Hand-over from the visit to a survey and filming operator

The customer flies cameras, laser scanners and mapping gear from rough sites. They want a folding, electric, heavy-lift drone with six rotors. They run the aircraft themselves and pay for every repair, so a damaged arm, leg or propeller has to be replaceable without scrapping the rest. Expect about 100 aircraft a year. It is a premium product: reliability comes before price, but cost still counts.

What they need:
- Payload 19.8 kg. Ready to fly without payload, 17.1 kg.
- 0.9 h of hover without payload.
- With one motor dead and the full payload on, it must still get down under control.
- No more than 2.8 m across the turning propellers, because they take off from a trailer deck.
- Folded, with its legs on, it goes into a van space 1.2 m long, 1.0 m wide and 1.1 m high. Propellers may come off for this.
- One person unfolds it and changes batteries without tools.
- Outdoor use from -15 to 50 °C, including light rain.
- Their autopilot lands at 0.5 m/s.
- Scanners need isolation from rotor vibration.

What it must fit:
- Their payloads hang from a 62 mm quick release, with its lower face 540 mm above the ground.
- Payload power and control come through a seven-pin push-pull socket, shell size 1B.

Our shop mills, turns, cuts and bends sheet, bends tube, forms plastic sheet, prints polymers, moulds rubber and assembles electronics. Regular suppliers do castings, forgings, extrusions, injection moulding, gears, springs and plating. We don't laminate composites, but stock sections in most materials are easy to buy.

---

**What the weights ask of each rotor**

The target masses add up to 36.9 kg. My parts come out heavier, at about 38.9 kg with the full payload, so I size for that: 382 N, or 64 N per rotor in hover. I want nearly twice that for control and gusts, and take 120 N per rotor as full thrust. This gives 720 / 382 = 1.9.

Four load cases follow: 120 N upward at a motor, a dead motor, a touchdown, and the payload's 194 N multiplied by acceleration.

**Propeller size against motor torque**

Six rotors on an 850 mm radius also stand 850 mm apart. Propellers of 800 mm leave 50 mm between discs and span 2 × 850 + 800 = 2,500 mm. The 2.8 m limit would allow 900 mm propellers on a 950 mm radius, and these would hover on less power. But torque at equal thrust grows with diameter. The chosen motor gives 3.2 N m lasting and 4.5 N m peak, and an 800 mm propeller uses all 4.5 at full thrust. A 900 mm one would need 5.1.

Loaded hover takes 4.5 × 64 / 120 = 2.4 N m. With one motor dead, the opposite rotor can do little without tipping the aircraft, so four rotors carry about 95 N each. That is 3.6 N m, which is above the lasting torque and below the peak: enough to land, not to carry on. Drive is direct, without a reducer, and the shaft runs in the bought motor's two 6902 bearings.

**An arm that folds without its latch carrying the lift**

The fold sits 396 mm from the centre, so full thrust bends it with 120 N × 454 mm = 54.5 N m. A hinge with a level axis would put all of this on its latch: 1.8 kN at 30 mm. I use a nearly upright pin, which takes the bending itself. It is 25 mm in diameter with a 19 mm bore, and bears 54,500 / 1,022 = 53 MPa. Its 20 mm PTFE-lined bush sees about 33 MPa.

A truly upright pin would swing the pod into the neighbouring swivel. Leaning it 15° outward lifts the folded motor by about 185 mm, over that swivel. The arm turns 130°.

Two set screws in a groove of the pin take the thrust's pull along it, and the latches hold only rotation. The motor's 4.5 N m reaction is 100 N at the latch link's 45 mm lever, and disc springs preload the link to 345 N. The cam lever goes 12° past centre. A separate sprung plunger locks the arm both open and folded.

**Tubes carry, skins cover**

A laminated carbon shell would be lightest, but we don't laminate. So stock carbon tubes, 30 × 30 × 1 mm, carry the load inside thin skins. The stub's tube bears 120 N × 658 mm / 1,050 mm³ = 75 MPa where it leaves its root ribs, and the arm's tube 44 MPa beyond the hinge cheeks. Aluminium tubes of the same section would add about 0.4 kg.

At the centre, the floor plate and a top hoop 57 mm apart resist each stub. The couple is 120 N × 692 mm / 57 mm, or about 1.5 kN. The deck shares the upper push.

The skins are PC-ABS, 0.75 mm on the arms and 0.85 mm on the body. Vacuum forming suits this volume, since each half needs only an open tool. In return, every half must widen toward its seam. Printed PA12 formers hold the skins on the tubes.

**Metal parts and what their processes ask**

Hinge halves, pod frames and leg sockets are milled from 7075 and opened out where the load allows. The flat, highly loaded plates are laser-cut 7075, except the large floor plate, which is 6061. Bent walls, ribs and the battery rack are 5052, which takes a tight bend. PA12 printing makes the irregular brackets and housings without tools. The feet are moulded EPDM.

Each leg is one 6061 tube, 28 × 1 mm, bent soft and then aged. Standing fully loaded it bears 95 N × 400 mm / 553 mm³ = 69 MPa. At 330 N it nears its elastic limit. With an estimated 15 N/mm per leg, the four store 14.5 J. That is a level touchdown at about 0.86 m/s while the rotors carry the weight, or 0.56 m/s if they stop at contact, since the weight then adds 382 N × 22 mm = 8.4 J.

**Hanging the payload**

The payload bypasses the thin belly plate. Brackets under the leg sockets carry eight wire-rope isolators, then four posts and a 5 mm latticed plate. Full thrust loads the mount with 19.8 × 720 / 38.9 = 366 N. Four isolators of 80 N would be overloaded; eight give 640 N.

**Energy, leads and cooling**

Empty hover at 19.1 kg takes (187 N)^1.5 / √(2 × 1.225 × 3.02 m²) = 940 W in theory. At an estimated 65 % overall, and with the avionics, that is about 1,500 W from the packs. Four bought packs of 22.2 V and 17 Ah hold 1,510 Wh, and nine tenths of that lasts 0.91 h. Three would fall short and couldn't be paired. Two in series and two strings in parallel give 44.4 V, with a 150 A fuse in each string.

Phase leads run inside the tubes and through the hollow pin, where folding only twists them. They part at a plug in the stub's root. Heavy currents stay above the floor plate and the flight controller hangs below it. A fan blows air over the six motor drivers, under a deck closed by a bonded film.

The flight controller, radio, pilot camera, antennas, motors and propeller releases are bought. The camera's tilt drive gives 0.03 N m for a 35 g head. Two friction hinges of 1.3 N m hold the canopy open, and their friction alone takes 2.6 N m / 0.396 m = 6.6 N at the fin to overcome.

**Building and repairing it**

Leg sockets and mast brackets go on the floor plate first, then the lower skin, stub tubes, ribs, pillars, upper skin and hoop. Boards follow, then hinges and arms, motors, walls, payload mount, legs, deck and batteries. The canopy and propellers come last.

A leg comes off with one knob, and a propeller with a 25° twist. An arm lifts off after two set screws are backed out and its leads are freed. That means removing the battery rack, tail cover and deck to reach the phase plug and the tip light's small plug, which sits on the motor driver. A soldered lead there would call for an iron at every change of an arm. Both plugs pass through the pin's 19 mm bore.

**Check against the brief**

- Payload 19.8 kg: met on thrust, at 1.9 times the loaded weight. The release is rated for 25 kg; how it bears the 366 N of full thrust is to be tested. As 25 kg is only 245 N, its maker must confirm 366 N in flight and 866 N in a hard landing, or a stronger release take its place. Two short steel ropes tie the payload's frame to the payload plate, to catch the load if the release fails. Drawn equally taut, they see at most 2 × 366 = 732 N in flight, or 366 N each, and their grips are rated for 45 kg, or 441 N. If the release fails in a landing at the legs' elastic limit, where the mount sees 866 N, each rope can see 2 × 866 / 2 = 866 N: the grips may then slip, and the payload drop the last 540 mm or less to the ground, so they need a rating of at least 866 N. The catch is to be tested. As 732 N is above the isolators' 640 N, these need a look after it. Should an isolator fail, its post can do little, and a central load hangs on the two posts beside it, whose four give 320 N: too little for full thrust. For this, the catch in flight and a hard landing, the isolators need more than 866 / 8 = 108 N each.
- Mass 17.1 kg: missed. It is about 19.1 kg with leads. Metal plates and legs make up roughly half of the excess, by estimate. I see no cheap way to save 2 kg, so the customer must say whether 19.1 kg will do.
- Hover 0.9 h: 0.91 h by estimate at 15 °C, with almost no margin; to be tested. Missed at 50 °C, where thinner air takes √(1.225 / 1.09) = 1.06 times the power and leaves 0.86 h: weight must come off, or the packs grow.
- Landing with a dead motor: the torque suffices briefly. As neighbouring rotors turn opposite ways, level and heading balance only with the opposite rotor stopped, which then can't correct both ways. The autopilot must give up heading; this is to be worked out before control is tested.
- Span: met, 2.5 m against 2.8 m.
- Van space: met, about 1.01 × 0.91 × 0.99 m with propellers off, within 1.2 × 1.0 × 1.1 m.
- Unfolding and battery change without tools: met, by levers, plungers, bayonets, straps and a quarter-turn fin.
- Landing at 0.5 m/s: 0.56 to 0.86 m/s by estimate, on all four legs at once; to be tested. A touchdown on one or two legs first is still to be worked out.
- Temperature, rain and vibration isolation: to be tested.
- Payload release and socket: met, 62 mm across and a seven-pin 1B socket. The height is 540 mm with the legs unloaded; they give about 3 mm under the empty aircraft.
- Repair: met for legs, propellers and arms, none of which needs soldering. A broken stub means replacing the bonded centre body. At 75 MPa against the arm's 44, the stub tends to break first; a tube stronger than the arm's needs a wall of at least 2 mm there, whose 0.2 kg on six stubs takes hover to about 0.89 h, so the customer must choose.
- Cost: not costed.

Three weak spots remain. The pods', the deck's and the floor plate's natural frequencies are estimated to lie within the blade-passing range, where the pod frames come near their fatigue limit, so the first aircraft needs a vibration survey, and the deck and floor plate need stiffening or damping. A broken pod frame can let its rotor strike the next one and bring the aircraft down, so the frames need more section, worked out to stay clear of that limit, and the added weight must be saved elsewhere. The survey is flown only with the stronger frames and must measure their strain. At the legs' elastic limit the payload mount sees up to 19.8 × (1,320 + 382) / 38.9 = 866 N, well above its isolators' 640 N. By estimate, the battery rack is then just under its yield and the root ribs are locally past it, so both need thicker sheet, and a look after such a landing.

Open points, not yet in the model that follows:
- The aircraft's release waits for the pod frames, the other changes, the sums, the tests and the vibration survey named above, the payload release maker's answer on its loads, and the customer's answers on weight and stubs.

design.py (build123d, millimetres) builds the pieces and their assembly, and ends with product, the parts list, where each made piece names the folder of its shop programs. Its other words: bodies: what moves as one, the first standing still; joins: how the copies of a body hold; joints: a tree, each at 0 in the pose drawn; stops: copies that meet at the end of a range; cables: drawn only; order: each copy with the way it comes from, and how far; show: about six seconds of the product at work; bends: pressed aside as the other moves; carries: the load of its use; yearly: how many are made in a year; spec: the ratings, loads, sizes and flows of such a product; drives: what moves each axis; tools: tool points with their payload; balances: it walks, flies, swims or balances. Part 1 of 4:

FILE: design.py
import functools
import math

from build123d import *


# ---------------------------------------------------------------- layout
# The nose points to -y. Stub and arm pieces are drawn for the arm that lies along +x, at their height above the floor.
ARMS = [60 * k for k in range(6)]
ROTOR_R = 850
FOLD_X, FOLD_Z, FOLD_LEAN, FOLD_RANGE = 396, 748, 15, 130
HUB_LOW, HUB_TOP, HUB_INNER = 666, 723, 152
UP, DOWN = (Align.CENTER, Align.CENTER, Align.MIN), (Align.CENTER, Align.CENTER, Align.MAX)
M3_CLEAR, M4_CLEAR, TAPPING_PILOT, LEAD_IN = 3.4, 4.5, 2.3, 0.5
LEG_ANGLE = 48
LEGS = [LEG_ANGLE, 180 - LEG_ANGLE, 180 + LEG_ANGLE, 360 - LEG_ANGLE]
FOLD = Pos(FOLD_X, 0, FOLD_Z) * Rot(0, FOLD_LEAN, 0)  # the swivel's frame: z is its axis, z = 0 the stub half's face


def polar(radius, angle):
    return (radius * math.cos(math.radians(angle)), radius * math.sin(math.radians(angle)))


def turned(spot, angle):
    return tuple(Vector(*spot).rotate(Axis.Z, angle))[:2]


def four(x, y):
    return [(x, y), (-x, y), (-x, -y), (x, -y)]


def outline(*corners):
    """A flat face through corners (x, y) or (x, y, radius)."""
    face = Face(Wire.make_polygon([c[:2] for c in corners]))
    for x, y, radius in (c for c in corners if len(c) > 2 and c[2]):
        face = face.fillet_2d(radius, [face.vertices().sort_by_distance((x, y, 0))[0]])
    return face if face.normal_at().Z > 0 else -face


def holes(spots, d):
    with BuildSketch() as pattern:
        with Locations(*spots):
            Circle(d / 2)
    return pattern.sketch


def at(spots, z):
    return [Pos(x, y, z) for x, y, *_ in spots]


# ---------------------------------------------------------------- skins of the centre body and the arms
SKIN, EDGE_BLEND, CREASE_LAND, BOND_LINE = {"arm": 0.75, "stub": 0.85}, 3.5, 1.3, 0.15  # a land is the trimmed edge of the sheet
MOUTH_LAND = {kind: wall + 0.05 for kind, wall in SKIN.items()}
MOUTH_RIM, MOUTH_R, MOUTH_BOND = 2.5, 10.5, 0.2  # where the sheet runs on over a mouth, a rim of it stays, and is bonded to the band
BAND_INBOARD, BAND_CREASE, BAND_OUTBOARD, BAND_CORNER = (-34, 26), (-6, 39), (25, 25.5), 5  # the riser's corners on the swivel's face
BAND_LOW, BAND_GAP, BAND_TOP, BAND_LEAN, RISER_LEAN = -3, 0.5, 14.5, 14, 37  # the band leans from the swivel's axis, the riser from upright
POD_LOW, POD_END, ARM_END, POD_BORE, TIP_RUN, TIP_RISE, HUB_CREASE = 719, 931, 958, 102, 20, 23, 708


def level(x, low, crease, top, *widths):
    """An upright station of a shell: its bottom point, top point, the crease's share of the height, three half widths and the crown."""
    return (x, low, x, top, (crease - low) / (top - low), *widths)


def band_corner(corner, height):
    """A corner of the band at a height over the swivel's face: it moves along its side as the band leans."""
    (x, y), shift = corner, max(height - BAND_GAP, 0) * math.tan(math.radians(BAND_LEAN))
    return x + shift, y + shift * (BAND_CREASE[1] - y) / (BAND_CREASE[0] - x)


def mouth(height, lift=0, low_in=0, top_in=0):
    """The station at which a shell meets the band, square to the swivel's axis, or the one straight over it. The end that has a rim is drawn in."""
    outboard, inboard = (tuple(Vector(band_corner(corner, height)) + step)[:2] for corner, step in ((BAND_OUTBOARD, (-low_in, -low_in)), (BAND_INBOARD, (top_in, -top_in))))
    low, top = ((FOLD * Pos(x, 0, height)).position for x, _ in (outboard, inboard))
    return (low.X, low.Z + lift, top.X, top.Z + lift, (outboard[0] - BAND_CREASE[0]) / (outboard[0] - inboard[0]), outboard[1], BAND_CREASE[1], inboard[1], 0)


ARM_ROWS = [
    mouth(BAND_TOP + MOUTH_BOND, low_in=SKIN["arm"]),
    mouth(BAND_TOP + MOUTH_BOND, MOUTH_LAND["arm"]),
    (434, 763, 403, 815, 0.56, 24, 40.5, 29, 0),
    (440, 767, 412, 825.5, 0.53, 24, 41, 30, 0),
    (449, 768, 424, 829, 0.5, 24, 41, 30, 0),
    level(520, 764, 778, 819, 22, 38, 26, 3),
    level(680, 754, 780, 803, 21, 36, 24, 3),
    level(715, 752, 780, 796, 21, 37, 25, 3),
    level(742, 750, 771, 790, 23, 43, 28, 3),
    level(768, 747, 761.5, 785, 27, 51, 33, 3),
    level(778, 733, 758, 783, 23, 54, 35, 3),
    level(789, POD_LOW, 755, 781, 18, 57.5, 37, 3),
    level(804, POD_LOW, 751.5, 778.5, 41, 61.5, 39.5, 3),
    level(825, POD_LOW, 747.5, 775, 55, 65, 42, 3),
    level(850, POD_LOW, 744.5, 771, 60, 66, 44, 3),
    level(879, POD_LOW, 743.5, 767.5, 55, 64.5, 44, 3),
    level(907, POD_LOW, 745, 764, 42, 58, 41, 2.5),
    level(POD_END, POD_LOW, 748, 761.5, 22, 48.5, 35, 2),
    level(POD_END + TIP_RUN, POD_LOW + TIP_RISE, 752, 759, 22, 37, 28, 1),
    level(ARM_END - SKIN["arm"], 749, 753, 756, 22, 32, 25, 0.5),
    level(ARM_END, 749.7, 753, 755.4, 21.6, 31, 24.6, 0.5),
]
ARM_RUNS = [0, 1, 2, 4, 5, 6, 7, 9, 11, 17, 18, 19, 20]  # the stations at which the skin breaks
STUB_ROWS = [
    mouth(BAND_LOW, top_in=SKIN["stub"]),
    mouth(BAND_LOW, -MOUTH_LAND["stub"]),
    (379, 682, 354, 742.5, 0.58, 24, 39, 27, 0),
    (373, 676.5, 340, 728.5, 0.665, 24, 39, 27, 0),
    (364, 674, 317, 722, 0.71, 24, 39, 27, 0),
    level(285, 674, 708, 722, 25, 39, 27, 0),
    level(262, 674, 708, 722, 26, 40, 28, 0),
    level(240, HUB_LOW, HUB_CREASE, HUB_TOP, 33, 48, 34, 0),
    level(222, HUB_LOW, HUB_CREASE, HUB_TOP, 47, 62, 45, 0),
    level(205, HUB_LOW, HUB_CREASE, HUB_TOP, 69, 85, 65, 0),
    level(190, HUB_LOW, HUB_CREASE, HUB_TOP, 94, 110, 89, 0),
    level(175, HUB_LOW, HUB_CREASE, HUB_TOP, 120, 136, 115, 0),
    level(145, HUB_LOW, HUB_CREASE, HUB_TOP, 172, 188, 167, 0),
]
STUB_RUNS = [0, 1, 2, 4, 5, 6, 7, 11, 12]
SHELLS = {"arm": (ARM_ROWS, ARM_RUNS, -1), "stub": (STUB_ROWS, STUB_RUNS, 1)}  # the last: the half whose mouth has a rim
# The centre body's openings, which the hoop and the floor plate cover: the corners in the left half of one stub's sixth
BODY_OPENINGS = {1: [(195, 25), (166, 56), (166, 166 * math.tan(math.radians(30)))], -1: [(202, 58), (168, 64), (168, 168 * math.tan(math.radians(30)))]}
OPENING_R = 9


def station(row, side):
    """A station's plane, with its origin on the crease and its y toward the upper (1) or lower (-1) half, and that half's corners: crease, edge, middle."""
    x0, z0, x1, z1, share, low, crease, top, crown = row
    along = Vector(x1 - x0, 0, z1 - z0)
    plane = Plane(Vector(x0, 0, z0) + along * share, x_dir=(0, 1, 0), z_dir=Vector(0, 1, 0).cross(along * side))
    high = along.length * (1 - share if side > 0 else share)
    return plane, [Vector(crease, 0), Vector(top if side > 0 else low, high), Vector(0, high + crown * (side > 0))]


def half_edges(corners, blend, inside):
    """The skin of half a station, from crease to crease, with its corners blended; inside, the land is blended too."""
    crease, edge, middle = corners
    slope, roof = (edge - crease).normalized(), (middle - edge).normalized()
    land, blend = min(CREASE_LAND, edge.Y / 3), min(blend, (edge - crease).length / 3)
    foot = crease + slope * (land / slope.Y)
    start = [Vector(foot.X, 0), foot, *[foot + slope * land] * inside]
    right = [start, (start[-1], edge - slope * blend), (edge - slope * blend, edge, edge + roof * blend)]
    left = [[Vector(-p.X, p.Y) for p in points[::-1]] for points in right[::-1]]
    return [Edge.make_bezier(*points) for points in (*right, (right[-1][-1], middle + Vector(0, middle.Y - edge.Y), left[0][0]), *left)]


def half_wire(plane, corners, blend=EDGE_BLEND, past=0):
    """Half a station as a closed wire; it reaches past the crease by so much."""
    skin = half_edges(corners, blend, past > 0)
    ends = [skin[-1] @ 1, *(p - Vector(0, past) for p in (skin[-1] @ 1, skin[0] @ 0) if past), skin[0] @ 0]
    return plane * Wire(skin + [Edge.make_line(a, b) for a, b in zip(ends, ends[1:])])


def inset(stations, k, wall):
    """The corners of the room at station k: each facet moves in by the wall, and further where the skin runs aslant."""
    plane, corners = stations[k]
    lines = []
    for i in (0, 1):
        along = (corners[i + 1] - corners[i]).normalized()
        inward = Vector(-along.Y, along.X)
        steps = [plane.to_local_coords(other.from_local_coords((c[i] + c[i + 1]) / 2)) - (corners[i] + corners[i + 1]) / 2 for other, c in stations[max(k - 1, 0):k] + stations[k + 1:k + 2]]
        slant = sum(min(math.hypot(1, s.dot(inward) / s.Z), 2.2) for s in steps) / len(steps)
        lines.append((corners[i] + inward * wall * slant, along))
    (p, a), (q, b) = lines
    return [p - a * (p.Y / a.Y), p + a * ((q - p).cross(b).Z / a.cross(b).Z), q - b * (q.X / b.X)]


def lofted(wires, runs):
    """One solid through the wires, smooth between the stations at which it breaks."""
    parts = [Solid.make_loft(wires[a:b + 1], ruled=b - a == 1) for a, b in zip(runs, runs[1:])]
    return parts[0].fuse(*parts[1:], glue=True).solid()


def stations_of(kind, side):
    return [station(row, side) for row in SHELLS[kind][0]]


@functools.cache
def shell_body(kind, side):
    return lofted([half_wire(*place) for place in stations_of(kind, side)], SHELLS[kind][1])


@functools.cache
def shell_room(kind, side):
    """The hollow of a half shell. It runs out through an open mouth, and ends behind a rim; an arm's tip is shut."""
    (_, runs, rimmed), wall = SHELLS[kind], SKIN[kind]
    stations = stations_of(kind, side)[1:-1 if kind == "arm" else None]
    wires = [half_wire(plane, inset(stations, k, wall), EDGE_BLEND - wall / 2, past=1) for k, (plane, _) in enumerate(stations)]
    breaks = [k for k in runs if k <= len(wires)]
    if side == rimmed:
        return lofted(wires, [k - 1 for k in breaks[1:]])
    return lofted([wires[0].moved(Pos(0, 0, 2 * MOUTH_LAND[kind] * rimmed)), *wires], breaks)


def mouth_window(kind):
    """Seen from above: the opening inside a mouth's rim, which runs out past the crease."""
    x0, _, x1, _, share, low, crease, top, _ = SHELLS[kind][0][0]
    x, (end, half), way = x0 + (x1 - x0) * share, (x0, low) if kind == "arm" else (x1, top), -SHELLS[kind][2]
    right = [(end - way * MOUTH_RIM, half - MOUTH_RIM, MOUTH_R), (x - way * MOUTH_RIM, crease - MOUTH_RIM), (x - way * 20, crease - MOUTH_RIM)]
    return outline(*right, *[(x, -y, *radius) for x, y, *radius in right[::-1]])


MOTOR_BASE_Z, MOTOR_PLATE_T, MOUNT_R, MOUNT_ANGLE, MOUNT_NOTCH = 752, 4, 53, 45, 10
MOUNT_SPOTS = four(*polar(MOUNT_R, MOUNT_ANGLE))
PILLAR_SPOTS, PILLAR_L = [(158, 52), (158, -52)], 55
SOCKET_SCREW_R, SOCKET_SCREW_T, HEAD_CLEAR = 199, (-11, 0, 11), 9  # a leg socket's screws, which shear under 1 kN each in a hard landing
MAST_FOOT_X, MAST_FOOT_Y, NOSE_FOOT = (172, 192), 53, [(26, -196), (-26, -196)]  # where the masts and the nose hang on the floor plate
LIGHT_HOLE_X, LIGHT_HOLE_D = 940, 5


def sector():
    """One stub's sixth of the centre body."""
    reach = polar(2 * FOLD_X, 30)
    with BuildPart() as wedge:
        with BuildSketch(Plane.XY.offset(HUB_LOW - 100)):
            Polygon((0, 0), (reach[0], -reach[1]), reach, align=None)
        extrude(amount=300)
    return wedge.part


def six_round(sixth, holes=()):
    """One solid from six like sixths, sewn together where they were cut; the holes go through whichever they meet."""
    cuts, skin = [Plane.XZ.rotated((0, 0, angle)) for angle in (30, -30)], []
    for angle in ARMS:
        drilled = sixth - [hole.rotate(Axis.Z, -angle) for hole in holes] if holes else sixth
        skin += [face.rotate(Axis.Z, angle) for face in drilled.faces() if all(abs(cut.to_local_coords(face.center()).Z) > 0.001 for cut in cuts)]
    return Solid(Shell(skin))


def star(corners, radius):
    """An outline that is the same at all six stubs, from the corners in the left half of one stub's sixth."""
    sixth = [*[(x, -y) for x, y in corners[-2::-1]], *corners]
    return outline(*[(*turned(corner, a), radius) for a in ARMS for corner in sixth])


def pod_opening():
    """The bell's opening in the pod and its ring, with four notches for the motor plate."""
    with BuildSketch() as opening:
        Circle(POD_BORE / 2)
        for angle in (MOUNT_ANGLE, -MOUNT_ANGLE):
            SlotCenterToCenter(2 * MOUNT_R, MOUNT_NOTCH, rotation=angle)
    return opening.sketch


def make_arm_upper_shell():
    with BuildPart() as shell:
        add(shell_body("arm", 1))
        add(shell_room("arm", 1), mode=Mode.SUBTRACT)
    return shell.part


def make_arm_lower_shell():
    with BuildPart() as shell:
        add(shell_body("arm", -1))
        add(shell_room("arm", -1), mode=Mode.SUBTRACT)
        extrude(Pos(0, 0, FOLD_Z) * mouth_window("arm"), amount=SPAR, mode=Mode.SUBTRACT)
        with BuildSketch(Plane.XY.offset(POD_LOW - 1)):
            with Locations((ROTOR_R, 0)):
                add(pod_opening())
        extrude(amount=SKIN["arm"] + 2, mode=Mode.SUBTRACT)
        with Locations((LIGHT_HOLE_X, 0, POD_LOW)):
            Cylinder(LIGHT_HOLE_D / 2, 18, align=UP, mode=Mode.SUBTRACT)
    return shell.part


def body_shell(side):
    """Half of the centre body, in one piece with its six stubs."""
    with BuildPart() as stub:
        add(shell_body("stub", side))
        add(shell_room("stub", side), mode=Mode.SUBTRACT)
        add(sector(), mode=Mode.INTERSECT)
        if side > 0:
            extrude(Pos(0, 0, FOLD_Z) * mouth_window("stub"), amount=SPAR, both=True, mode=Mode.SUBTRACT)
        with BuildSketch(Plane.XY.offset(HUB_TOP if side > 0 else HUB_LOW)):
            add(star(BODY_OPENINGS[side], OPENING_R))
        extrude(amount=2 * SKIN["stub"], both=True, mode=Mode.SUBTRACT)
    return six_round(stub.part, [place * Cylinder(HEAD_CLEAR / 2, 4 * SKIN["stub"]) for place in at(NOSE_FOOT, HUB_LOW) if side < 0])


def make_body_upper_shell():
    return body_shell(1)


def make_body_lower_shell():
    return body_shell(-1)


# ---------------------------------------------------------------- spars and their fittings
# Each spar is a stock carbon tube 30 x 30 x 1, bonded with epoxy between two cheeks at either end. At a rotor's full thrust of 120 N the stub's spar bears 77 MPa,
# the arm's 47 and the bonds 5 at most
SPAR, SPAR_WALL, SPAR_CORNER, CHEEK = 30, 1, 2, 2
CHEEK_IN = SPAR / 2 + BOND_LINE
CHEEK_OUT = CHEEK_IN + CHEEK
STUB_SPAR, STUB_SPAR_L = Pos(HUB_INNER, 0, 698), 210
ARM_SPAR, ARM_SPAR_L = Pos(425, 0, 797) * Rot(0, 4.5, 0), 335
FORMERS, FORMER_L, FORMER_WEB, FORMER_RIM, FORMER_GAP = {"stub": 272, "root": 530, "neck": 690}, 6, 1.2, 1, 0.1  # where each stands along its arm
ROOT_RIB_L, ROOT_FLANGE = 40, [(40, 22, 3), (11, 52, 4), (11, 57, 2), (0, 57, 2)]  # a flange's corners, from the spar's end
FRAME_BACK, FRAME_CHEEK, FRAME_RAIL, FRAME_BOSS, FRAME_R = -130, 4, 2.4, 8, 3.2  # from the rotor's axis
FRAME_H, FRAME_KNEE, FRAME_SLOPE, FRAME_THREAD, M4_PILOT = 24, -91, 8, 9, 3.3  # the rotor shakes the pod frame, so from the spar's end its top falls in one slope, without a notch
FRAME_TIP = 1.5  # along their bond the cheeks taper to so thin an end


def spar(long):
    with BuildPart() as tube:
        with BuildSketch(Plane.YZ):
            RectangleRounded(SPAR, SPAR, SPAR_CORNER)
            RectangleRounded(SPAR - 2 * SPAR_WALL, SPAR - 2 * SPAR_WALL, SPAR_CORNER - SPAR_WALL, mode=Mode.SUBTRACT)
        extrude(amount=long)
    return tube.part


def former_slab(kind, x, long, wall):
    """A slice of the room inside so thick a wall, between two stations that the skin joins straight."""
    rows, wires = SHELLS[kind][0], []
    k = next(k for k in range(len(rows)) if (rows[k][0] - x) * (rows[k + 1][0] - x) < 0)
    for along in (x, x + long):
        share, halves = (along - rows[k][0]) / (rows[k + 1][0] - rows[k][0]), []
        for side in (1, -1):
            stations = stations_of(kind, side)
            ends = [[stations[j][0].from_local_coords(corner) for corner in inset(stations, j, wall)] for j in (k, k + 1)]
            halves.append([a + (b - a) * share for a, b in zip(*ends)])
        (crease, top, crown), (other, low, _) = halves
        right = [(min(abs(crease.Y), abs(other.Y)) - CREASE_LAND / 2, crease.Z, 4), (abs(top.Y), top.Z, 8), (abs(low.Y), low.Z, 8)]
        corners = [right[2], right[0], right[1], *[(0, top.Z + 1.4 * (crown.Z - top.Z), 80)] * (crown.Z > top.Z + 0.5), *[(-y, z, r) for y, z, r in (right[1], right[0], right[2])]]
        wires.append(Plane.YZ.offset(along) * outline(*corners).outer_wire())
    return Solid.make_loft(wires, ruled=True)


def former(name):
    """Slides onto a spar, and carries both halves of the skin on its rim."""
    kind, place, x = *(("stub", STUB_SPAR) if name == "stub" else ("arm", ARM_SPAR)), FORMERS[name]
    with BuildPart() as ring:
        add(former_slab(kind, x, FORMER_L, SKIN[kind] + FORMER_GAP))
        with BuildPart(mode=Mode.SUBTRACT):
            add(former_slab(kind, x + FORMER_WEB, FORMER_L, SKIN[kind] + FORMER_GAP + FORMER_RIM))
            with Locations(place):
                Box(2 * ARM_SPAR_L, 2 * (CHEEK_IN + FORMER_RIM), 2 * (CHEEK_IN + FORMER_RIM), mode=Mode.SUBTRACT)
        with Locations(place):
            Box(2 * ARM_SPAR_L, 2 * CHEEK_IN, 2 * CHEEK_IN, mode=Mode.SUBTRACT)
    return ring.part


def make_stub_former():
    return former("stub")


def make_root_former():
    return former("root")


def make_neck_former():
    return former("neck")


def root_flange():
    """Seen from above: x from the spar's end, y from the web's back."""
    return outline((0, 0), (ROOT_RIB_L, 0), *[(x, y - CHEEK_IN, radius) for x, y, radius in ROOT_FLANGE])


def make_root_rib():
    """A channel that lies on its back, at z = 0. Two hold a stub's spar; the pillars' screws clamp their flanges to the floor plate and the hoop."""
    half, (x, y) = (HUB_TOP - HUB_LOW) / 2, PILLAR_SPOTS[0]
    with BuildPart() as rib:
        with BuildSketch(Plane.YZ):
            add(bent_strip([(-half, y), (-half, 0), (half, 0), (half, y)], WALL_T, WALL_BEND))
        extrude(amount=ROOT_RIB_L)
        with BuildSketch(Plane.XZ):
            add(root_flange())
            add(holes([(x - HUB_INNER, y - CHEEK_IN)], M4_CLEAR), mode=Mode.SUBTRACT)
        extrude(amount=half, both=True, mode=Mode.INTERSECT)
    return rib.part


def frame_plan():
    """Two cheeks on the spar's end run out in rails to the motor plate's screws."""
    (x, y), middle = MOUNT_SPOTS[0], CHEEK_IN + FRAME_CHEEK / 2
    with BuildSketch() as plan:
        cheek = [(-x, 0), (-x, FRAME_CHEEK), (FRAME_KNEE, FRAME_CHEEK), (FRAME_BACK, FRAME_TIP), (FRAME_BACK, 0)]
        add([outline(*[(along, way * (CHEEK_IN + out)) for along, out in cheek]) for way in (1, -1)])
        for start, end in (((-x, y), (-x, -y)), ((-x, middle), (x, y)), ((-x, -middle), (x, -y))):
            SlotCenterPoint((Vector(start) + Vector(end)) / 2, end, FRAME_RAIL)
        add(holes(MOUNT_SPOTS, FRAME_BOSS))
        offset(amount=FRAME_R)
        offset(amount=-FRAME_R)
    return plan.sketch


def make_pod_frame():
    """z = 0 is the motor plate's top."""
    with BuildPart() as frame:
        extrude(frame_plan(), amount=FRAME_H)
        split(bisect_by=Plane(Pos(FRAME_KNEE, 0, FRAME_H) * Rot(0, FRAME_SLOPE, 0)), keep=Keep.BOTTOM)
        with Locations(*MOUNT_SPOTS):
            Hole(M4_PILOT / 2)
            Cylinder(4 / 2, FRAME_THREAD, align=UP, mode=Mode.SUBTRACT)
    return frame.part


# ---------------------------------------------------------------- swivel and its two locks, drawn in FOLD
# The pin is one piece with the stub half, and the leads run through it. The arm turns on it in a metal-backed bush, which alone takes the bending:
# at full thrust 54 MPa in the pin and 33 MPa on the bush. With two set screws backed out of the pin's groove, the arm lifts off
PIN_D, JOURNAL_D, PIN_BORE, PIN_TOP, COLLAR_D, COLLAR_TOP, GROOVE_Z, GROOVE_W = 25, 24.94, 19, 28, 27.6, 7, 4, 2.8
BUSH_D, BUSH_L, BOSS_TOP, BUSH_BOSS_D, THRUST_D = 28, 20, 27.5, 32, 38  # wrapped bush 25 x 28 x 20
KEEPER_D, KEEPER_L, DOG_D, DOG_L, KEEPER_AT, KEEPER_WAY = 4, 10, 2.5, 2, 12.7, 21  # set screws M4 x 10 with a dog point; beyond KEEPER_WAY their holes are plain
HALF_WALL, HALF_FLOOR, CROSS_RIB, KEEPER_RIB, POCKET_R = 1.3, 1, 1.3, 7, 3.2
PLUNGER_RIB, LATCH_RIB = 10, 26  # between the stub half's pockets, they run out to its ears
# Each half has two cheeks for its spar, which rise from a boss round the pin. Their outlines, in the arm's x and z, lie inside the riser
BOSS_HALF, CHEEK_FOOT, PIN_LOW, CHEEK_ROOT_R = {"stub": 13.5, "arm": 16.5}, {"stub": 15.5, "arm": 17}, -9, 8.2
CHEEKS = {"stub": [(400, 720), (374, 683, 3), (317, 683, 2), (339, 713), (368, 728)], "arm": [(422, 772), (436, 780), (466, 780, 2), (466, 808, 2), (417, 811, 6), (392, 778)]}
CHEEK_HOLE_D, CHEEK_HOLES = 15, {"stub": [(381, 720), (368, 704), (346, 697)], "arm": [(423, 793), (445, 795)]}  # lightening holes along the cheeks' neutral line
LINK_AT, LINK_ANGLE, LINK_L, LINK_D, LINK_Z, LINK_EYE, LINK_SWING = (-37.5, 36), 16, 36.5, 4, 7.5, 8, 20
FORK_BACK, FORK_OUT, FORK_SLOT_FLOOR, FORK_PLAY, FORK_ROOT_R = 21, 5, -2.6, 0.3, 3.3  # the fork's root is round
CAM_R, CAM_THROW, CAM_PAST, LEVER_PIN, LEVER_FREE, LEVER_SWING, LEVER_SLOT = 6, 2, 12, 4, 125, 172, 7.5
TAB_FROM, TAB_AT, TAB_END, TAB_H = 13, 25, 37, 25  # the lever flares to a broad tab
# The shut cam draws the fork onto the post, metal on metal, against disc springs behind the link's trunnion. Their nut is set a turn past snug: 345 N, which no load
# on the arm takes away. Past centre, this holds the lever shut with 0.14 N m before friction, and a finger opens it with about 12 N
DISC_D, DISC_BORE, DISC_T, DISC_PAIRS, STACK_L = 8, 4.2, 0.4, 6, 5.3  # 6 long when free
BOLT_L, BOLT_THREAD, LINK_EYE_BORE, TRUNNION_FLATS, TRUNNION_D, TRUNNION_PLAY, TRUNNION_TOP, TRUNNION_END, TRUNNION_GROOVE = 55, 14, 4.2, 8, 6, 0.08, 13.5, -5.2, (5, 0.8)
DRAG_D, DRAG_L = 3, 4  # a nylon-tipped screw drags on the link with about 10 N, so that it neither rolls nor slides when it is open
STOP_D, STOP_ALONG = 5, 9  # a lug that ends the link's swing
POST_TOP, POST_SIDE, POST_W = 3, -1, 5
PLUNGER_R, PLUNGER_ANGLE, PLUNGER_LUG_R, PLUNGER_THREAD, PLUNGER_L, PLUNGER_PIN, PLUNGER_HOLE, PLUNGER_LIFT, EAR_R = 45, -81, 5, 6, 10, 4, 4.4, 4, 4.5
PLUNGER_AT, PLUNGER_FOLDED = polar(PLUNGER_R, PLUNGER_ANGLE), polar(PLUNGER_R, PLUNGER_ANGLE - FOLD_RANGE)
POST_R = math.dist(LINK_AT, PLUNGER_FOLDED) - PLUNGER_LUG_R  # the plunger's lug meets the post when the arm is folded
LINK = Pos(*LINK_AT) * Rot(0, 0, LINK_ANGLE)
CAM_CENTRE = polar(CAM_THROW, 180 - CAM_PAST)  # from the lever's pin, along the link
FACET_ANGLE = math.degrees(math.atan2(BAND_OUTBOARD[1] - BAND_CREASE[1], BAND_OUTBOARD[0] - BAND_CREASE[0]))  # the band's side on which the shut lever lies
LEVER = Pos((LINK * Pos(LINK_L, 0)).position) * Rot(0, 0, FACET_ANGLE)
LEVER_REST = (LEVER.inverse() * Pos(BAND_CREASE)).position.Y
STOP_AT = turned((STOP_ALONG, (LINK_D + STOP_D) / 2), LINK_SWING)  # from the link's pivot
SLOT_LOW, SLOT_W = LINK_Z - LINK_D / 2 - FORK_PLAY, LINK_D + 2 * FORK_PLAY


def band_outline(outboard=0, inboard=0):
    """The riser's section, with its outboard and inboard faces where they lie at these heights."""
    left = [(*band_corner(BAND_OUTBOARD, outboard), BAND_CORNER), (*BAND_CREASE, 8), (*band_corner(BAND_INBOARD, inboard), BAND_CORNER)]
    return outline(*left, *[(x, -y, radius) for x, y, radius in left[::-1]])


def band_pockets():
    """Four pockets in the arm half's face, round the bush's boss."""
    with BuildSketch() as pockets:
        add(band_outline(0, BAND_TOP))
        offset(amount=-HALF_WALL)
        Circle(BUSH_BOSS_D / 2, mode=Mode.SUBTRACT)
        Rectangle(100, KEEPER_RIB, mode=Mode.SUBTRACT)
        Rectangle(CROSS_RIB, 100, mode=Mode.SUBTRACT)
        offset(amount=-POCKET_R, kind=Kind.INTERSECTION)
        offset(amount=POCKET_R)
    return pockets.sketch


def on_swivel(x, z):
    """A point of the arm's x and z, in the swivel's."""
    return tuple((FOLD.inverse() * Pos(x, 0, z)).position)[::2]


def cheek_corners(kind):
    """The free part of a cheek's outline, in the swivel's x and z."""
    return [(*on_swivel(x, z), *radius) for x, z, *radius in CHEEKS[kind]]


def cheek_holes(kind):
    return [on_swivel(*spot) for spot in CHEEK_HOLES[kind]]


def cheek_side(kind):
    """Seen from the side: the cheeks, with round roots on the band."""
    face, corners = BAND_TOP if kind == "arm" else BAND_LOW, cheek_corners(kind)
    roots = [CHEEK_FOOT[kind], -BOSS_HALF[kind]]
    with BuildSketch() as side:
        add(outline((roots[0], face), *corners, (roots[1], face)))
        with Locations((0, face)):
            Rectangle(200, 20, align=(Align.CENTER, Align.MAX if kind == "arm" else Align.MIN))
        with Locations((0, face)):
            Rectangle(2 * BOSS_HALF[kind], 2 * abs((BOSS_TOP if kind == "arm" else PIN_LOW) - face))
        offset(amount=CHEEK_ROOT_R)
        offset(amount=-CHEEK_ROOT_R)
    return side.sketch


def cheek_blank(kind):
    """The boss and the two cheeks as they stand on the band before their outline is cut."""
    face, top = (BAND_TOP, BOSS_TOP) if kind == "arm" else (BAND_LOW, PIN_LOW)
    xs, zs = zip(*[corner[:2] for corner in cheek_corners(kind)])
    start, end = min(*xs, BAND_INBOARD[0] + 8), max(*xs, BAND_OUTBOARD[0] - 1)
    with BuildPart() as blank:
        with BuildSketch(Plane.XY.offset(face)) as cheeks:
            with Locations((start, CHEEK_IN), (start, -CHEEK_OUT)):
                Rectangle(end - start, CHEEK, align=Align.MIN)
        extrude(amount=max(zs, key=abs) - face)
        with BuildSketch(Plane.XY.offset(face)):
            add(cheeks.sketch_local)
            Rectangle(2 * BOSS_HALF[kind], 2 * CHEEK_OUT)
            offset(amount=CHEEK_ROOT_R)
            offset(amount=-CHEEK_ROOT_R)
        extrude(amount=top - face)
    return blank.part


def cheeks_of(kind):
    with BuildPart() as cheeks:
        add(cheek_blank(kind))
        extrude(Plane.XZ * cheek_side(kind), amount=SPAR, both=True, mode=Mode.INTERSECT)
        extrude(Plane.XZ * holes(cheek_holes(kind), CHEEK_HOLE_D), amount=SPAR, both=True, mode=Mode.SUBTRACT)
    return cheeks.part


def stub_plate():
    """Flush with the riser, but for an ear under the plunger and one under the latch."""
    with BuildSketch() as plate:
        add(band_outline())
        for angle in (PLUNGER_ANGLE, PLUNGER_ANGLE - FOLD_RANGE):
            SlotCenterPoint(polar(PLUNGER_R - 8, angle), polar(PLUNGER_R, angle), 2 * EAR_R)
        with Locations(LINK):
            Circle(POST_R)
            add(outline((0, -POST_R), (FORK_BACK, -14), (FORK_BACK, POST_SIDE + POST_W), (0, POST_SIDE + POST_W)))
            SlotCenterPoint(Vector(STOP_AT) / 2, STOP_AT, STOP_D)
        offset(amount=POCKET_R)
        offset(amount=-POCKET_R)
    return plate.sketch


def plate_pockets():
    """Three pockets in the stub half's face, round the thrust ring's seat."""
    with BuildSketch() as pockets:
        add(band_outline())
        offset(amount=-HALF_WALL)
        Circle(THRUST_D / 2 + LEAD_IN, mode=Mode.SUBTRACT)
        for end, wide in ((PLUNGER_AT, PLUNGER_RIB), ((LINK * Pos(FORK_BACK / 2, 0)).position, LATCH_RIB), ((BAND_OUTBOARD[0], 0), KEEPER_RIB)):
            SlotCenterPoint(Vector(end) / 2, end, wide, mode=Mode.SUBTRACT)
        offset(amount=-POCKET_R, kind=Kind.INTERSECTION)
        offset(amount=POCKET_R)
    return pockets.sketch


def stub_swivel():
    """The stub half without its cheeks."""
    with BuildPart() as half:
        extrude(stub_plate(), amount=BAND_LOW)
        with BuildSketch(Plane(LINK)):  # the post carries the link, and stops the arm open and folded
            Circle(POST_R)
            add(outline((0, POST_SIDE), (FORK_BACK, POST_SIDE), (FORK_BACK, POST_SIDE + POST_W), (0, POST_SIDE + POST_W)))
            SlotCenterPoint(Vector(STOP_AT) / 2, STOP_AT, STOP_D)
            offset(amount=POCKET_R)
            offset(amount=-POCKET_R)
        extrude(amount=POST_TOP)
        with Locations(LINK * Pos(STOP_AT)):
            Cylinder(STOP_D / 2, LINK_Z + LINK_D / 2, align=UP)
        collar, groove, journal, low, high = COLLAR_D / 2, PIN_D / 2, JOURNAL_D / 2, GROOVE_Z - GROOVE_W / 2, GROOVE_Z + GROOVE_W / 2
        add(turned_part((0, 0), (collar, 0), (collar, low), (groove, low), (groove, high), (collar, high), (collar, COLLAR_TOP), (journal, COLLAR_TOP), (journal, PIN_TOP - LEAD_IN), (journal - LEAD_IN, PIN_TOP), (0, PIN_TOP)))
    return half.part


def make_stub_hinge():
    with BuildPart() as half:
        add([stub_swivel(), cheeks_of("stub")])
        extrude(plate_pockets(), amount=BAND_LOW + HALF_FLOOR, mode=Mode.SUBTRACT)
        with Locations((0, 0, PIN_TOP), Pos(0, 0, PIN_LOW) * Rot(180, 0, 0)):
            CounterSinkHole(PIN_BORE / 2, PIN_BORE / 2 + 2 * LEAD_IN, PIN_TOP, 90)
        with Locations(LINK_AT):
            Hole(TRUNNION_D / 2)
        with Locations(PLUNGER_AT, PLUNGER_FOLDED):
            CounterSinkHole(PLUNGER_HOLE / 2, PLUNGER_HOLE / 2 + LEAD_IN, 1 - BAND_LOW, 90)
    return half.part


def arm_band():
    """The arm half's plan: the band, the plunger's lug, and the fork, with a lip 1 high that keeps the shut cam in its seat."""
    seat = LINK_L + CAM_CENTRE[0] - CAM_R
    with BuildSketch() as plan:
        with Locations(LINK):
            add(outline((FORK_BACK, -14), (seat, -14), (seat, CAM_CENTRE[1]), (seat + 1, CAM_CENTRE[1]), (seat + 1, FORK_OUT), (FORK_BACK, FORK_OUT, 1)))
            with Locations((seat + CAM_R, CAM_CENTRE[1])):
                Circle(CAM_R, mode=Mode.SUBTRACT)
        add(band_outline(BAND_TOP))
        SlotCenterPoint(polar(PLUNGER_R - 8, PLUNGER_ANGLE), PLUNGER_AT, 2 * PLUNGER_LUG_R)
        offset(amount=FORK_ROOT_R)
        offset(amount=-FORK_ROOT_R)
    return plan.sketch


def make_arm_hinge():
    with BuildPart() as half:
        with BuildSketch(Plane.XY.offset(BAND_GAP)):
            add(arm_band())
        extrude(amount=BAND_TOP - BAND_GAP)
        with BuildSketch(Plane.XZ):  # its two faces lean with the riser
            add(outline(*[(band_corner(corner, z)[0], z) for corner, heights in ((BAND_OUTBOARD, (BAND_GAP, BAND_TOP)), (BAND_INBOARD, (BAND_TOP, BAND_GAP))) for z in heights]))
        extrude(amount=2 * PLUNGER_R, both=True, mode=Mode.INTERSECT)
        with Locations(LINK * Pos(FORK_BACK - 12, FORK_SLOT_FLOOR, SLOT_LOW)):
            Box(32, 15, SLOT_W, align=Align.MIN, mode=Mode.SUBTRACT)
        add(cheeks_of("arm"))
        extrude(band_pockets(), amount=BAND_TOP - HALF_FLOOR, mode=Mode.SUBTRACT)
        with Locations((0, 0, BOSS_TOP)):
            CounterSinkHole(BUSH_D / 2, BUSH_D / 2 + LEAD_IN, BOSS_TOP, 90)
        with Locations(*[Pos(way * KEEPER_WAY, 0, GROOVE_Z) * Rot(0, 90 * way, 0) for way in (1, -1)]):
            Cylinder(KEEPER_D / 2, KEEPER_WAY, align=DOWN, mode=Mode.SUBTRACT)
            Cylinder(M4_CLEAR / 2, KEEPER_WAY, align=UP, mode=Mode.SUBTRACT)
        with Locations((*PLUNGER_AT, BAND_TOP)):
            Cylinder(PLUNGER_THREAD / 2, BAND_TOP, align=DOWN, mode=Mode.SUBTRACT)
    return half.part


def turned_part(*profile):
    """A solid of revolution about z through corners (radius, z)."""
    with BuildPart() as part:
        with BuildSketch(Plane.XZ):
            add(outline(*profile))
        revolve(axis=Axis.Z)
    return part.part


def make_thrust_ring():
    """Bears the resting arm's weight, and shuts the gap round the pin."""
    with BuildPart() as ring:
        Cylinder(THRUST_D / 2, BAND_GAP, align=UP)
        Hole((COLLAR_D + 0.4) / 2)
    return ring.part


def make_pivot_bush():
    bore, outer = PIN_D / 2, BUSH_D / 2
    return turned_part((bore + 0.3, 0), (outer - 0.4, 0), (outer, 1), (outer, BUSH_L - 1), (outer - 0.4, BUSH_L), (bore + 0.3, BUSH_L), (bore, BUSH_L - 0.3), (bore, 0.3))


def set_screw(d, long, tip_d, tip_long):
    """Its tip begins at z = 0."""
    with BuildPart() as screw:
        add(turned_part((0, 0), (tip_d / 2, 0), (tip_d / 2, tip_long), (d / 2, 1.25 * tip_long), (d / 2, long), (0, long)))
        with BuildSketch(Plane.XY.offset(long)):
            RegularPolygon(d / 4, 6, major_radius=False)
        extrude(amount=-0.6 * d, mode=Mode.SUBTRACT)
    return screw.part


def hexagon(flats, high, bore):
    """A nut or a pillar, standing on z = 0."""
    with BuildPart() as nut:
        with BuildSketch():
            RegularPolygon(flats / 2, 6, major_radius=False)
            Circle(bore / 2, mode=Mode.SUBTRACT)
        extrude(amount=high)
    return nut.part


def make_latch_link():
    """A swing bolt along x, with its eye at LINK_L."""
    with BuildPart() as link:
        with Locations(Pos(LINK_L, 0, 0) * Rot(0, -90, 0)):
            Cylinder(LINK_D / 2 - 0.01, BOLT_L, align=UP)
        with Locations((LINK_L, 0)):
            Cylinder(LINK_EYE / 2, LINK_D)
            Hole(LINK_EYE_BORE / 2)
    return link.part

def make_latch_trunnion():
    """The link slides in it, and it turns in the post."""
    spigot, (groove, wide) = (TRUNNION_D - TRUNNION_PLAY) / 2, TRUNNION_GROOVE
    with BuildPart() as trunnion:
        with BuildSketch(Plane.XY.offset(POST_TOP)):
            RegularPolygon(TRUNNION_FLATS / 2, 6, major_radius=False, rotation=30)
        extrude(amount=TRUNNION_TOP - POST_TOP)
        top = BAND_LOW - 0.1
        add(turned_part((0, POST_TOP), (spigot, POST_TOP), (spigot, top), (groove / 2, top), (groove / 2, top - wide), (spigot, top - wide), (spigot, TRUNNION_END + 0.3), (spigot - 0.3, TRUNNION_END), (0, TRUNNION_END)))
        with Locations(Pos(0, 0, LINK_Z) * Rot(0, 90, 0)):
            Cylinder(LINK_EYE_BORE / 2, 2 * TRUNNION_FLATS, mode=Mode.SUBTRACT)
        with Locations((0, 0, LINK_Z)):
            Cylinder(DRAG_D / 2, TRUNNION_TOP, align=UP, mode=Mode.SUBTRACT)
    return trunnion.part


def make_latch_springs():
    """Nested pairs of disc springs, set rim to rim, at their fitted height."""
    pitch, bore, rim = STACK_L / DISC_PAIRS, DISC_BORE / 2, DISC_D / 2
    cone = pitch - 2 * DISC_T
    outside = [corner for k in range(0, DISC_PAIRS, 2) for corner in ((rim, k * pitch), (rim, k * pitch + 2 * DISC_T), (bore + 0.5, (k + 1) * pitch), (rim, (k + 1) * pitch + cone))]
    return turned_part((bore, cone), *outside, (rim, STACK_L), (bore, STACK_L - cone))


def lever_plan():
    with BuildSketch() as plan:
        with Locations(turned(CAM_CENTRE, LINK_ANGLE - FACET_ANGLE)):
            Circle(CAM_R)
        add(outline((0, 4.5), (13, -1.5, 12), (TAB_AT + 2, -1.5, 5), (TAB_END - 1, 3, 1), (TAB_END + 0.3, 0.5, 1), (TAB_AT + 3, -4.5, 4), (TAB_FROM + 5, -5, 6), (TAB_FROM + 1, LEVER_REST, 2), (TAB_FROM - 3, LEVER_REST, 2), (6, -5.5, 4), (0, -3.5)))
        offset(amount=POCKET_R)
        offset(amount=-POCKET_R)
    return plan.sketch


def make_latch_lever():
    """An eccentric with a broad tab; z = 0 is the link's middle. Shut, the eccentric is past centre and the lever lies on the band."""
    neck = (BAND_TOP - BAND_GAP) / 2
    with BuildPart() as lever:
        extrude(lever_plan(), amount=TAB_H / 2, both=True)
        with BuildSketch(Plane.XZ):
            top = [(-2 * CAM_R, neck), (TAB_FROM, neck), (TAB_AT, TAB_H / 2), (TAB_END + 1, TAB_H / 2)]
            add(outline(*top, *[(x, -z) for x, z in top[::-1]]))
        extrude(amount=2 * CAM_R, both=True, mode=Mode.INTERSECT)
        with Locations((LEVER_SLOT, 0)):
            Box(20, 30, SLOT_W, align=(Align.MAX, Align.CENTER, Align.CENTER), mode=Mode.SUBTRACT)
        Hole(LEVER_PIN / 2)
    return lever.part


def make_plunger_body():
    with BuildPart() as body:
        add(hexagon(8, 3, PLUNGER_PIN + 0.06))
        Cylinder(PLUNGER_THREAD / 2, PLUNGER_L, align=DOWN)
        Hole(PLUNGER_PIN / 2 + 0.03)
    return body.part


def make_plunger_knob():
    tip, r = BAND_LOW - BAND_TOP, PLUNGER_PIN / 2
    return turned_part((0, tip), (r - 0.4, tip), (r, tip + 0.4), (r, 3), (4.2, 3), (4.2, 10), (5, 11.5), (5, 14.5, 1), (0, 14.5))


# ---------------------------------------------------------------- motor, pod and propeller; the motor hangs from z = 0
BELL_D, MOTOR_L, MOTOR_PCD, MOTOR_BASE_D, MOTOR_BASE_T = 96, 45, 40, 54, 6
STATOR_D, STATOR_L, STATOR_TOP, STATOR_TEETH, MAGNETS = 88, 13, -28, 36, 40
TOOTH, YOKE_T, MAGNET, BACK_IRON, BELL_FLOOR = (8.5, 4.4), 2, (2, 5.6), 1.5, 1.5  # a tooth with its winding
SHAFT_D, BEARING_D, BEARING_W, BEARING_TOPS = 15, 28, 7, (-9, -28)  # bearings 6902
PROP_D, PROP_HUB_D, PROP_HUB_T, PROP_SEAT, PROP_BORE, PROP_PCD, PROP_DROOP = 800, 38, 10, 690, 10, 23, 12
ADAPTER_L, ADAPTER_PILOT, ADAPTER_BORE, ADAPTER_FLOOR, COUPLING_WEB, PILOT_D, CLAMP_D, CLAMP_T = MOTOR_BASE_Z - MOTOR_L - PROP_SEAT, 5, 33, 8.5, 4.3, 9.95, 36, 2  # pilots and bores
LUGS, LUG_ARC, LUG_Z, LUG_H, LUG_OUT, LUG_PLAY, RELEASE_TWIST = 4, 16, 11.2, 2.6, 1.2, 0.06, 25  # the release's bayonet
MOTOR_SOCKET, PLUG_GRIP = Pos(-36, 0, -4) * Rot(0, -90, 0), 0.06  # the mouth of the motor's three-pole socket; how tight plugs sit
MOTOR_SCREWS, PROP_SCREWS = [polar(MOTOR_PCD / 2, 45 + 90 * k) for k in range(4)], [polar(PROP_PCD / 2, 45 + 90 * k) for k in range(4)]
PLATE_ROOT, PLATE_BLEND, PLATE_BORE = 11, 20, 22  # half the width of the motor plate's arms where they meet
GUARD_GAP, GUARD_WALL, GUARD_BORE, GUARD_POST_D, GUARD_POSTS = 1.5, 1, 78, 6, four(*polar(43, MOUNT_ANGLE))
PROP_TURNS, PROP_STOWED = [87, -28, 31, 96, -27, 27], 135
PROP_ASIDE, PROP_AWAY = 118, 320  # for the whole fold a propeller is taken off: turned so, and lowered so far
# radius, leading edge, trailing edge, blade angle, thickness
BLADE_ROWS = [(12, 13, -13, 0, 8), (34, 15, -16, 5, 7.5), (58, 19, -21, 14, 7), (82, 23, -35, 18, 6.5), (106, 26, -45, 17.5, 6), (140, 28, -43, 15, 5.5), (195, 28, -38, 12, 4.6), (260, 24, -31, 9.5, 3.6), (330, 18, -24, 7.5, 2.7), (372, 14, -20, 6.5, 2), (PROP_D / 2 - 0.5, 3, -18, 6, 1.2)]
RING_D, RING_T, RING_WALL, LIGHT_W, LIGHT_SIZE, HOUSING_L, HOUSING_T, HOUSING_BOND = 122, 4, 1.1, 26, (14, 9, 3), 24, 4.5, 0.3
TIP_SLOPE = math.degrees(math.atan2(TIP_RISE, TIP_RUN))
LIGHT = Pos(POD_END - ROTOR_R, 0) * Rot(0, 180 - TIP_SLOPE, 0) * Pos(-HOUSING_L / 2 - 1, 0, HOUSING_T - LIGHT_SIZE[2] + HOUSING_BOND)


def keyed(grow=0.0):
    """The face of the motor's plug, with one corner cut."""
    x, y = 2.25 + grow / 2, 9 + grow / 2
    return outline((-x, -y), (x, -y), (x, y - 2), (x - 2, y), (-x, y))


def make_motor_plug():
    with BuildPart() as plug:
        Box(7, 21, 10, align=UP)
        extrude(keyed(PLUG_GRIP), amount=-6)
    return plug.part


def make_motor_stator():
    with BuildPart() as stator:
        Cylinder(MOTOR_BASE_D / 2, MOTOR_BASE_T / 3, align=DOWN)
        with Locations(*MOTOR_SCREWS):
            Cylinder(4.5, MOTOR_BASE_T, align=DOWN)
        Cylinder(BEARING_D / 2 + 1.5, BEARING_W - BEARING_TOPS[1], align=DOWN)
        yoke = STATOR_D / 2 - TOOTH[0]
        with BuildSketch(Plane.XY.offset(STATOR_TOP)):
            Circle(yoke + 0.1)
            Circle(yoke - YOKE_T, mode=Mode.SUBTRACT)
            with PolarLocations(yoke + TOOTH[0] / 2, STATOR_TEETH):
                Rectangle(*TOOTH)
        extrude(amount=-STATOR_L)
        with Locations((0, 0, STATOR_TOP)), PolarLocations((yoke + BEARING_D / 2) / 2, 6):
            Box(yoke - BEARING_D / 2 - 1, 2, BEARING_W - 1, align=DOWN)
        with Locations(MOTOR_SOCKET):
            Box(7, 21, 12, align=DOWN)
        extrude(MOTOR_SOCKET * keyed(), amount=-7, mode=Mode.SUBTRACT)
        Hole(BEARING_D / 2 - 1.5)
        for top, deep in ((0, BEARING_W - BEARING_TOPS[0]), (BEARING_TOPS[1], BEARING_W)):
            with Locations((0, 0, top)):
                Cylinder(BEARING_D / 2, deep, align=DOWN, mode=Mode.SUBTRACT)
        with Locations(*MOTOR_SCREWS):
            Cylinder(4 / 2, MOTOR_BASE_T, align=DOWN, mode=Mode.SUBTRACT)
    return stator.part


def make_motor_bell():
    """The bell with its magnets, shaft and collar."""
    rim, iron, shaft, shoulder, floor = BELL_D / 2, BELL_D / 2 - BACK_IRON, SHAFT_D / 2 - 0.02, BEARING_TOPS[1] - BEARING_W, BELL_FLOOR - MOTOR_L
    with BuildPart() as bell:
        add(turned_part((shaft - 1.5, shoulder - 8), (shaft - 1.5, -5), (9, -5), (9, BEARING_TOPS[0]), (shaft, BEARING_TOPS[0]), (shaft, shoulder), (9, shoulder), (9, shoulder - 2), (15, shoulder - 2), (15, floor), (iron, floor), (iron, STATOR_TOP), (rim, STATOR_TOP),
                        (rim, 1 - MOTOR_L), (rim - 1, -MOTOR_L), (PROP_BORE / 2 - 0.02, -MOTOR_L), (PROP_BORE / 2 - 0.02, -MOTOR_L - 4), (0, -MOTOR_L - 4), (0, shoulder - 8)))
        with BuildSketch(Plane.XY.offset(STATOR_TOP)):
            with PolarLocations(iron - MAGNET[0] / 2, MAGNETS):
                Rectangle(*MAGNET)
        extrude(amount=-STATOR_L)
        with Locations((0, 0, floor)), PolarLocations(rim, 12):  # vents, which drain the bell too
            Box(8, 14, 2, align=UP, mode=Mode.SUBTRACT)
        with Locations(*[(x, y, -MOTOR_L) for x, y in PROP_SCREWS]):
            Cylinder(4 / 2, 8, align=UP, mode=Mode.SUBTRACT)
    return bell.part


def make_motor_bearing():
    bore, outer = SHAFT_D / 2, BEARING_D / 2
    return turned_part((bore, 0), (bore + 2, 0), (bore + 2, -0.4), (outer - 2, -0.4), (outer - 2, 0), (outer, 0), (outer, -BEARING_W), (outer - 2, -BEARING_W), (outer - 2, 0.4 - BEARING_W), (bore + 2, 0.4 - BEARING_W), (bore + 2, -BEARING_W), (bore, -BEARING_W))


def make_motor_plate():
    tip, neck = (MOUNT_NOTCH - 0.6) / 2, POD_BORE / 2 - 2
    with BuildPart() as plate:
        with BuildSketch():
            with PolarLocations(0, 4, MOUNT_ANGLE):
                add(outline((PLATE_ROOT, -PLATE_ROOT), (neck, -tip), (MOUNT_R, -tip), (MOUNT_R, tip), (neck, tip), (PLATE_ROOT, PLATE_ROOT), (0, 0)))
            add(holes(MOUNT_SPOTS, 2 * tip))
            offset(amount=PLATE_BLEND)
            offset(amount=-PLATE_BLEND)
            Circle(PLATE_BORE / 2, mode=Mode.SUBTRACT)
            add(holes(MOTOR_SCREWS + MOUNT_SPOTS, M4_CLEAR), mode=Mode.SUBTRACT)
            add(holes(GUARD_POSTS, M3_CLEAR), mode=Mode.SUBTRACT)
        extrude(amount=MOTOR_PLATE_T)
    return plate.part


def make_bell_guard():
    """Hangs from the motor plate and caps the bell's rim down to the pod's floor, so that no lead can touch it. The windings stay open to the air"""
    rim, roof, low = BELL_D / 2 + GUARD_GAP, STATOR_TOP + GUARD_GAP, POD_LOW - MOTOR_BASE_Z
    with BuildPart() as guard:
        add(turned_part((GUARD_BORE / 2, roof), (rim, roof), (rim, low), (rim + GUARD_WALL, low), (rim + GUARD_WALL, roof + GUARD_WALL, 1), (GUARD_BORE / 2, roof + GUARD_WALL)))
        with Locations(*at(GUARD_POSTS, roof)):
            Cylinder(GUARD_POST_D / 2, -roof, align=UP)
            Cone(GUARD_POST_D / 2 + 1.5, GUARD_POST_D / 2, 4, align=UP)
        with Locations(*GUARD_POSTS):
            Hole(TAPPING_PILOT / 2)
        with Locations(*MOUNT_SPOTS):  # ways for the motor plate's screws
            Hole(HEAD_CLEAR / 2 - 0.5)
    return guard.part


def make_pod_ring():
    """The rim under the pod, round the motor's bell. It is hollow on the side that is bonded to the shell"""
    tip = POD_END - ROTOR_R
    with BuildPart() as ring:
        with BuildSketch() as rim:
            Circle(RING_D / 2)
            add(outline((30, -50), (tip, -LIGHT_W / 2 - 4, 4), (tip, LIGHT_W / 2 + 4, 4), (30, 50)))
            add(pod_opening(), mode=Mode.SUBTRACT)
        extrude(amount=RING_T)
        with BuildSketch(Plane.XY.offset(RING_WALL)):
            add(offset(Face(rim.face().outer_wire()), -RING_WALL, mode=Mode.PRIVATE))
            add(offset(pod_opening(), RING_WALL, mode=Mode.PRIVATE), mode=Mode.SUBTRACT)
        extrude(amount=RING_T, mode=Mode.SUBTRACT)
    return ring.part


def make_light_housing():
    """Lies on the slope under the pod's tip; z = 0 is the floor of the light's pocket."""
    with BuildPart() as housing:
        with BuildSketch(Plane.XY.offset(LIGHT_SIZE[2] - HOUSING_T)):
            RectangleRounded(HOUSING_L, LIGHT_W, 3)
        extrude(amount=HOUSING_T, taper=15)
        Box(LIGHT_SIZE[1] + 0.3, LIGHT_SIZE[0] + 0.3, LIGHT_SIZE[2], align=UP, mode=Mode.SUBTRACT)
        Hole(LIGHT_HOLE_D / 2)
    return housing.part


def make_tip_light():
    with BuildPart() as light:
        Box(LIGHT_SIZE[1], LIGHT_SIZE[0], LIGHT_SIZE[2], align=UP)
        with Locations((0, 0, LIGHT_SIZE[2])):
            Cone(3.5, 2, 1, align=UP)
    return light.part


def bayonet(start, end, low, high, out):
    """Arcs round the release's plug, between two angles and two heights."""
    with BuildPart() as arc:
        with BuildSketch(Plane.XZ.rotated((0, 0, min(start, end)))):
            add(outline((ADAPTER_BORE / 2 - 0.5, low), (ADAPTER_BORE / 2 + out, low), (ADAPTER_BORE / 2 + out, high), (ADAPTER_BORE / 2 - 0.5, high)))
        revolve(axis=Axis.Z, revolution_arc=abs(end - start))
    with BuildPart() as arcs:
        with PolarLocations(0, LUGS):
            add(arc.part)
    return arcs.part


def make_prop_coupling():
    """The quick release's half that stays on the bell; z = 0 is the propeller's seat."""
    with BuildPart() as coupling:
        with Locations((0, 0, ADAPTER_FLOOR)):
            Cylinder(ADAPTER_BORE / 2 - 0.03, ADAPTER_L - ADAPTER_FLOOR, align=UP)
        add(bayonet(-LUG_ARC / 2, LUG_ARC / 2, LUG_Z, LUG_Z + LUG_H, LUG_OUT))
        Hole(PROP_BORE / 2)
        with Locations(*[Pos(x, y, ADAPTER_FLOOR) * Rot(180, 0, 0) for x, y in PROP_SCREWS]):
            CounterBoreHole(M4_CLEAR / 2, 7.5 / 2, ADAPTER_L - ADAPTER_FLOOR - COUPLING_WEB)
    return coupling.part


def make_prop_adapter(hand):
    """The quick release's half that stays on the propeller. The motor drives the lugs against the blind ends of its grooves; a sprung catch inside keeps them there when it brakes."""
    rim, bore, pilot, top, c = PROP_HUB_D / 2, ADAPTER_BORE / 2, PILOT_D / 2, ADAPTER_L - 0.5, LEAD_IN
    with BuildPart() as adapter:
        add(turned_part((0, -ADAPTER_PILOT), (pilot - c, -ADAPTER_PILOT), (pilot, c - ADAPTER_PILOT), (pilot, 0), (rim - c, 0), (rim, c), (rim, top - c), (rim - c, top), (bore + c, top), (bore, top - c), (bore, ADAPTER_FLOOR), (0, ADAPTER_FLOOR)))
        blind, entry = hand * LUG_ARC / 2, -hand * (RELEASE_TWIST + LUG_ARC / 2)
        add(bayonet(blind, entry, LUG_Z - LUG_PLAY, LUG_Z + LUG_H + LUG_PLAY, LUG_OUT + LUG_PLAY), mode=Mode.SUBTRACT)
        add(bayonet(entry, entry + hand * (LUG_ARC + 2), LUG_Z, ADAPTER_L, LUG_OUT + LUG_PLAY), mode=Mode.SUBTRACT)
        with Locations(*PROP_SCREWS):
            Hole(4 / 2)
    return adapter.part


def make_prop_clamp():
    with BuildPart() as clamp:
        Cylinder(CLAMP_D / 2, CLAMP_T, align=UP)
        Hole(PROP_BORE / 2)
        with Locations(*PROP_SCREWS):
            Hole(M4_CLEAR / 2)
    return clamp.part


def propeller(hand):
    """Two blades on a hub; hand 1 lifts when it turns anticlockwise, seen from above."""
    foil = [(1, 0.04), (0.65, 0.42), (0.3, 0.6), (0.08, 0.38), (0, 0), (0.08, -0.3), (0.3, -0.4), (0.65, -0.2), (1, -0.04)]
    sections = []
    for r, lead, trail, angle, thick in BLADE_ROWS:
        spots = [(r, hand * (lead + (trail - lead) * share), (0.7 * lead + (trail - lead) * share - 0.4 * lead) * math.tan(math.radians(angle)) + lift * thick - PROP_DROOP * (2 * r / PROP_D) ** 1.5) for share, lift in foil]
        sections.append(Wire([Edge.make_spline(spots, parameters=[0, 3, 6, 8, 9, 10, 12, 15, 18]), Edge.make_line(spots[-1], spots[0])]))
    blade = Solid.make_loft(sections)
    with BuildPart() as prop:
        Cylinder(PROP_HUB_D / 2, PROP_HUB_T)
        with PolarLocations(0, 2):
            add(blade)
        Hole(PROP_BORE / 2)
        with Locations(*PROP_SCREWS):
            Hole(M4_CLEAR / 2)
    return prop.part


# ---------------------------------------------------------------- legs, drawn for a leg that lies along +x
# At the full take-off weight a leg bears 95 N and 68 MPa; it springs back from 330 N, a touchdown at 0.9 m/s, and the autopilot lands at 0.5
LEG_D, LEG_WALL, LEG_BEND, LEG_PIN_AT, LEG_PIN_HOLE = 28, 1, 56, 14, 5.1
KNOB_D, KNOB_H, KNOB_NECK, KNOB_SCREW = 16, 12, (9, 4), 35  # a red knob screw locks each leg in its socket
LEG_PATH = [(222, 655), (246, 597), (381, 563), (497, 184), (634, 13)]  # from the centre, above the floor
FLOOR_T, BELLY_T, BRACKET_T, BOX_H, EDGE_BREAK = 1.2, 0.8, 2.5, 70, 0.25
FLOOR_Z = HUB_LOW - FLOOR_T
BOX_LOW = FLOOR_Z - BOX_H
SOCKET_BACK, SOCKET_FACE, SOCKET_HALF, SOCKET_BOSS, SOCKET_DEEP, WING_SCREW_T, WING_SCREW_Z = 195, 203, 30, 18, 34, 25, (606, 655)
SOCKET_BORE, SOCKET_WAY, SOCKET_WAIST, SOCKET_LOW = 28.2, 25, 20, BOX_LOW + BRACKET_T
SLEEVE_R, SLEEVE_SLOPE = 16.5, 50  # the boss's outer side is a sleeve round the leg
SOCKET_PLATE, SOCKET_BAR, SOCKET_BAR_HALF, SOCKET_POCKET_HALF, SOCKET_POCKET_R = 199, 11, 15.5, 16, 4.5  # behind its plate the post has only a bar at each end
SOCKET_POCKETS = [(206, 613.5, 651), (211, 615.5, 641), (215.5, 617.5, 630)]  # in the back of the boss: the floor's x, from and to z
FOOT_D, FOOT_L, FOOT_HOLLOW, FOOT_SOLE = 41, 52, 23, 4


def along_leg(start, end):
    """A frame at start whose z runs along the leg toward end."""
    return Location(Plane((start[0], 0, start[1]), x_dir=(0, 1, 0), z_dir=(end[0] - start[0], 0, end[1] - start[1])))


LEG_ROOT, LEG_END = along_leg(*LEG_PATH[:2]), along_leg(LEG_PATH[-1], LEG_PATH[-2])
LEG_PIN = LEG_ROOT * Pos(0, 0, LEG_PIN_AT) * Rot(0, 90, 0)


def make_leg():
    with BuildPart() as leg:
        with BuildLine(Plane.XZ) as path:
            FilletPolyline(*LEG_PATH, radius=LEG_BEND)
        with BuildSketch(Plane(LEG_ROOT)):
            Circle(LEG_D / 2)
            Circle(LEG_D / 2 - LEG_WALL, mode=Mode.SUBTRACT)
        sweep(path=path.line)
        with Locations(LEG_PIN):
            Cylinder(LEG_PIN_HOLE / 2, 2 * LEG_D, mode=Mode.SUBTRACT)
    return leg.part
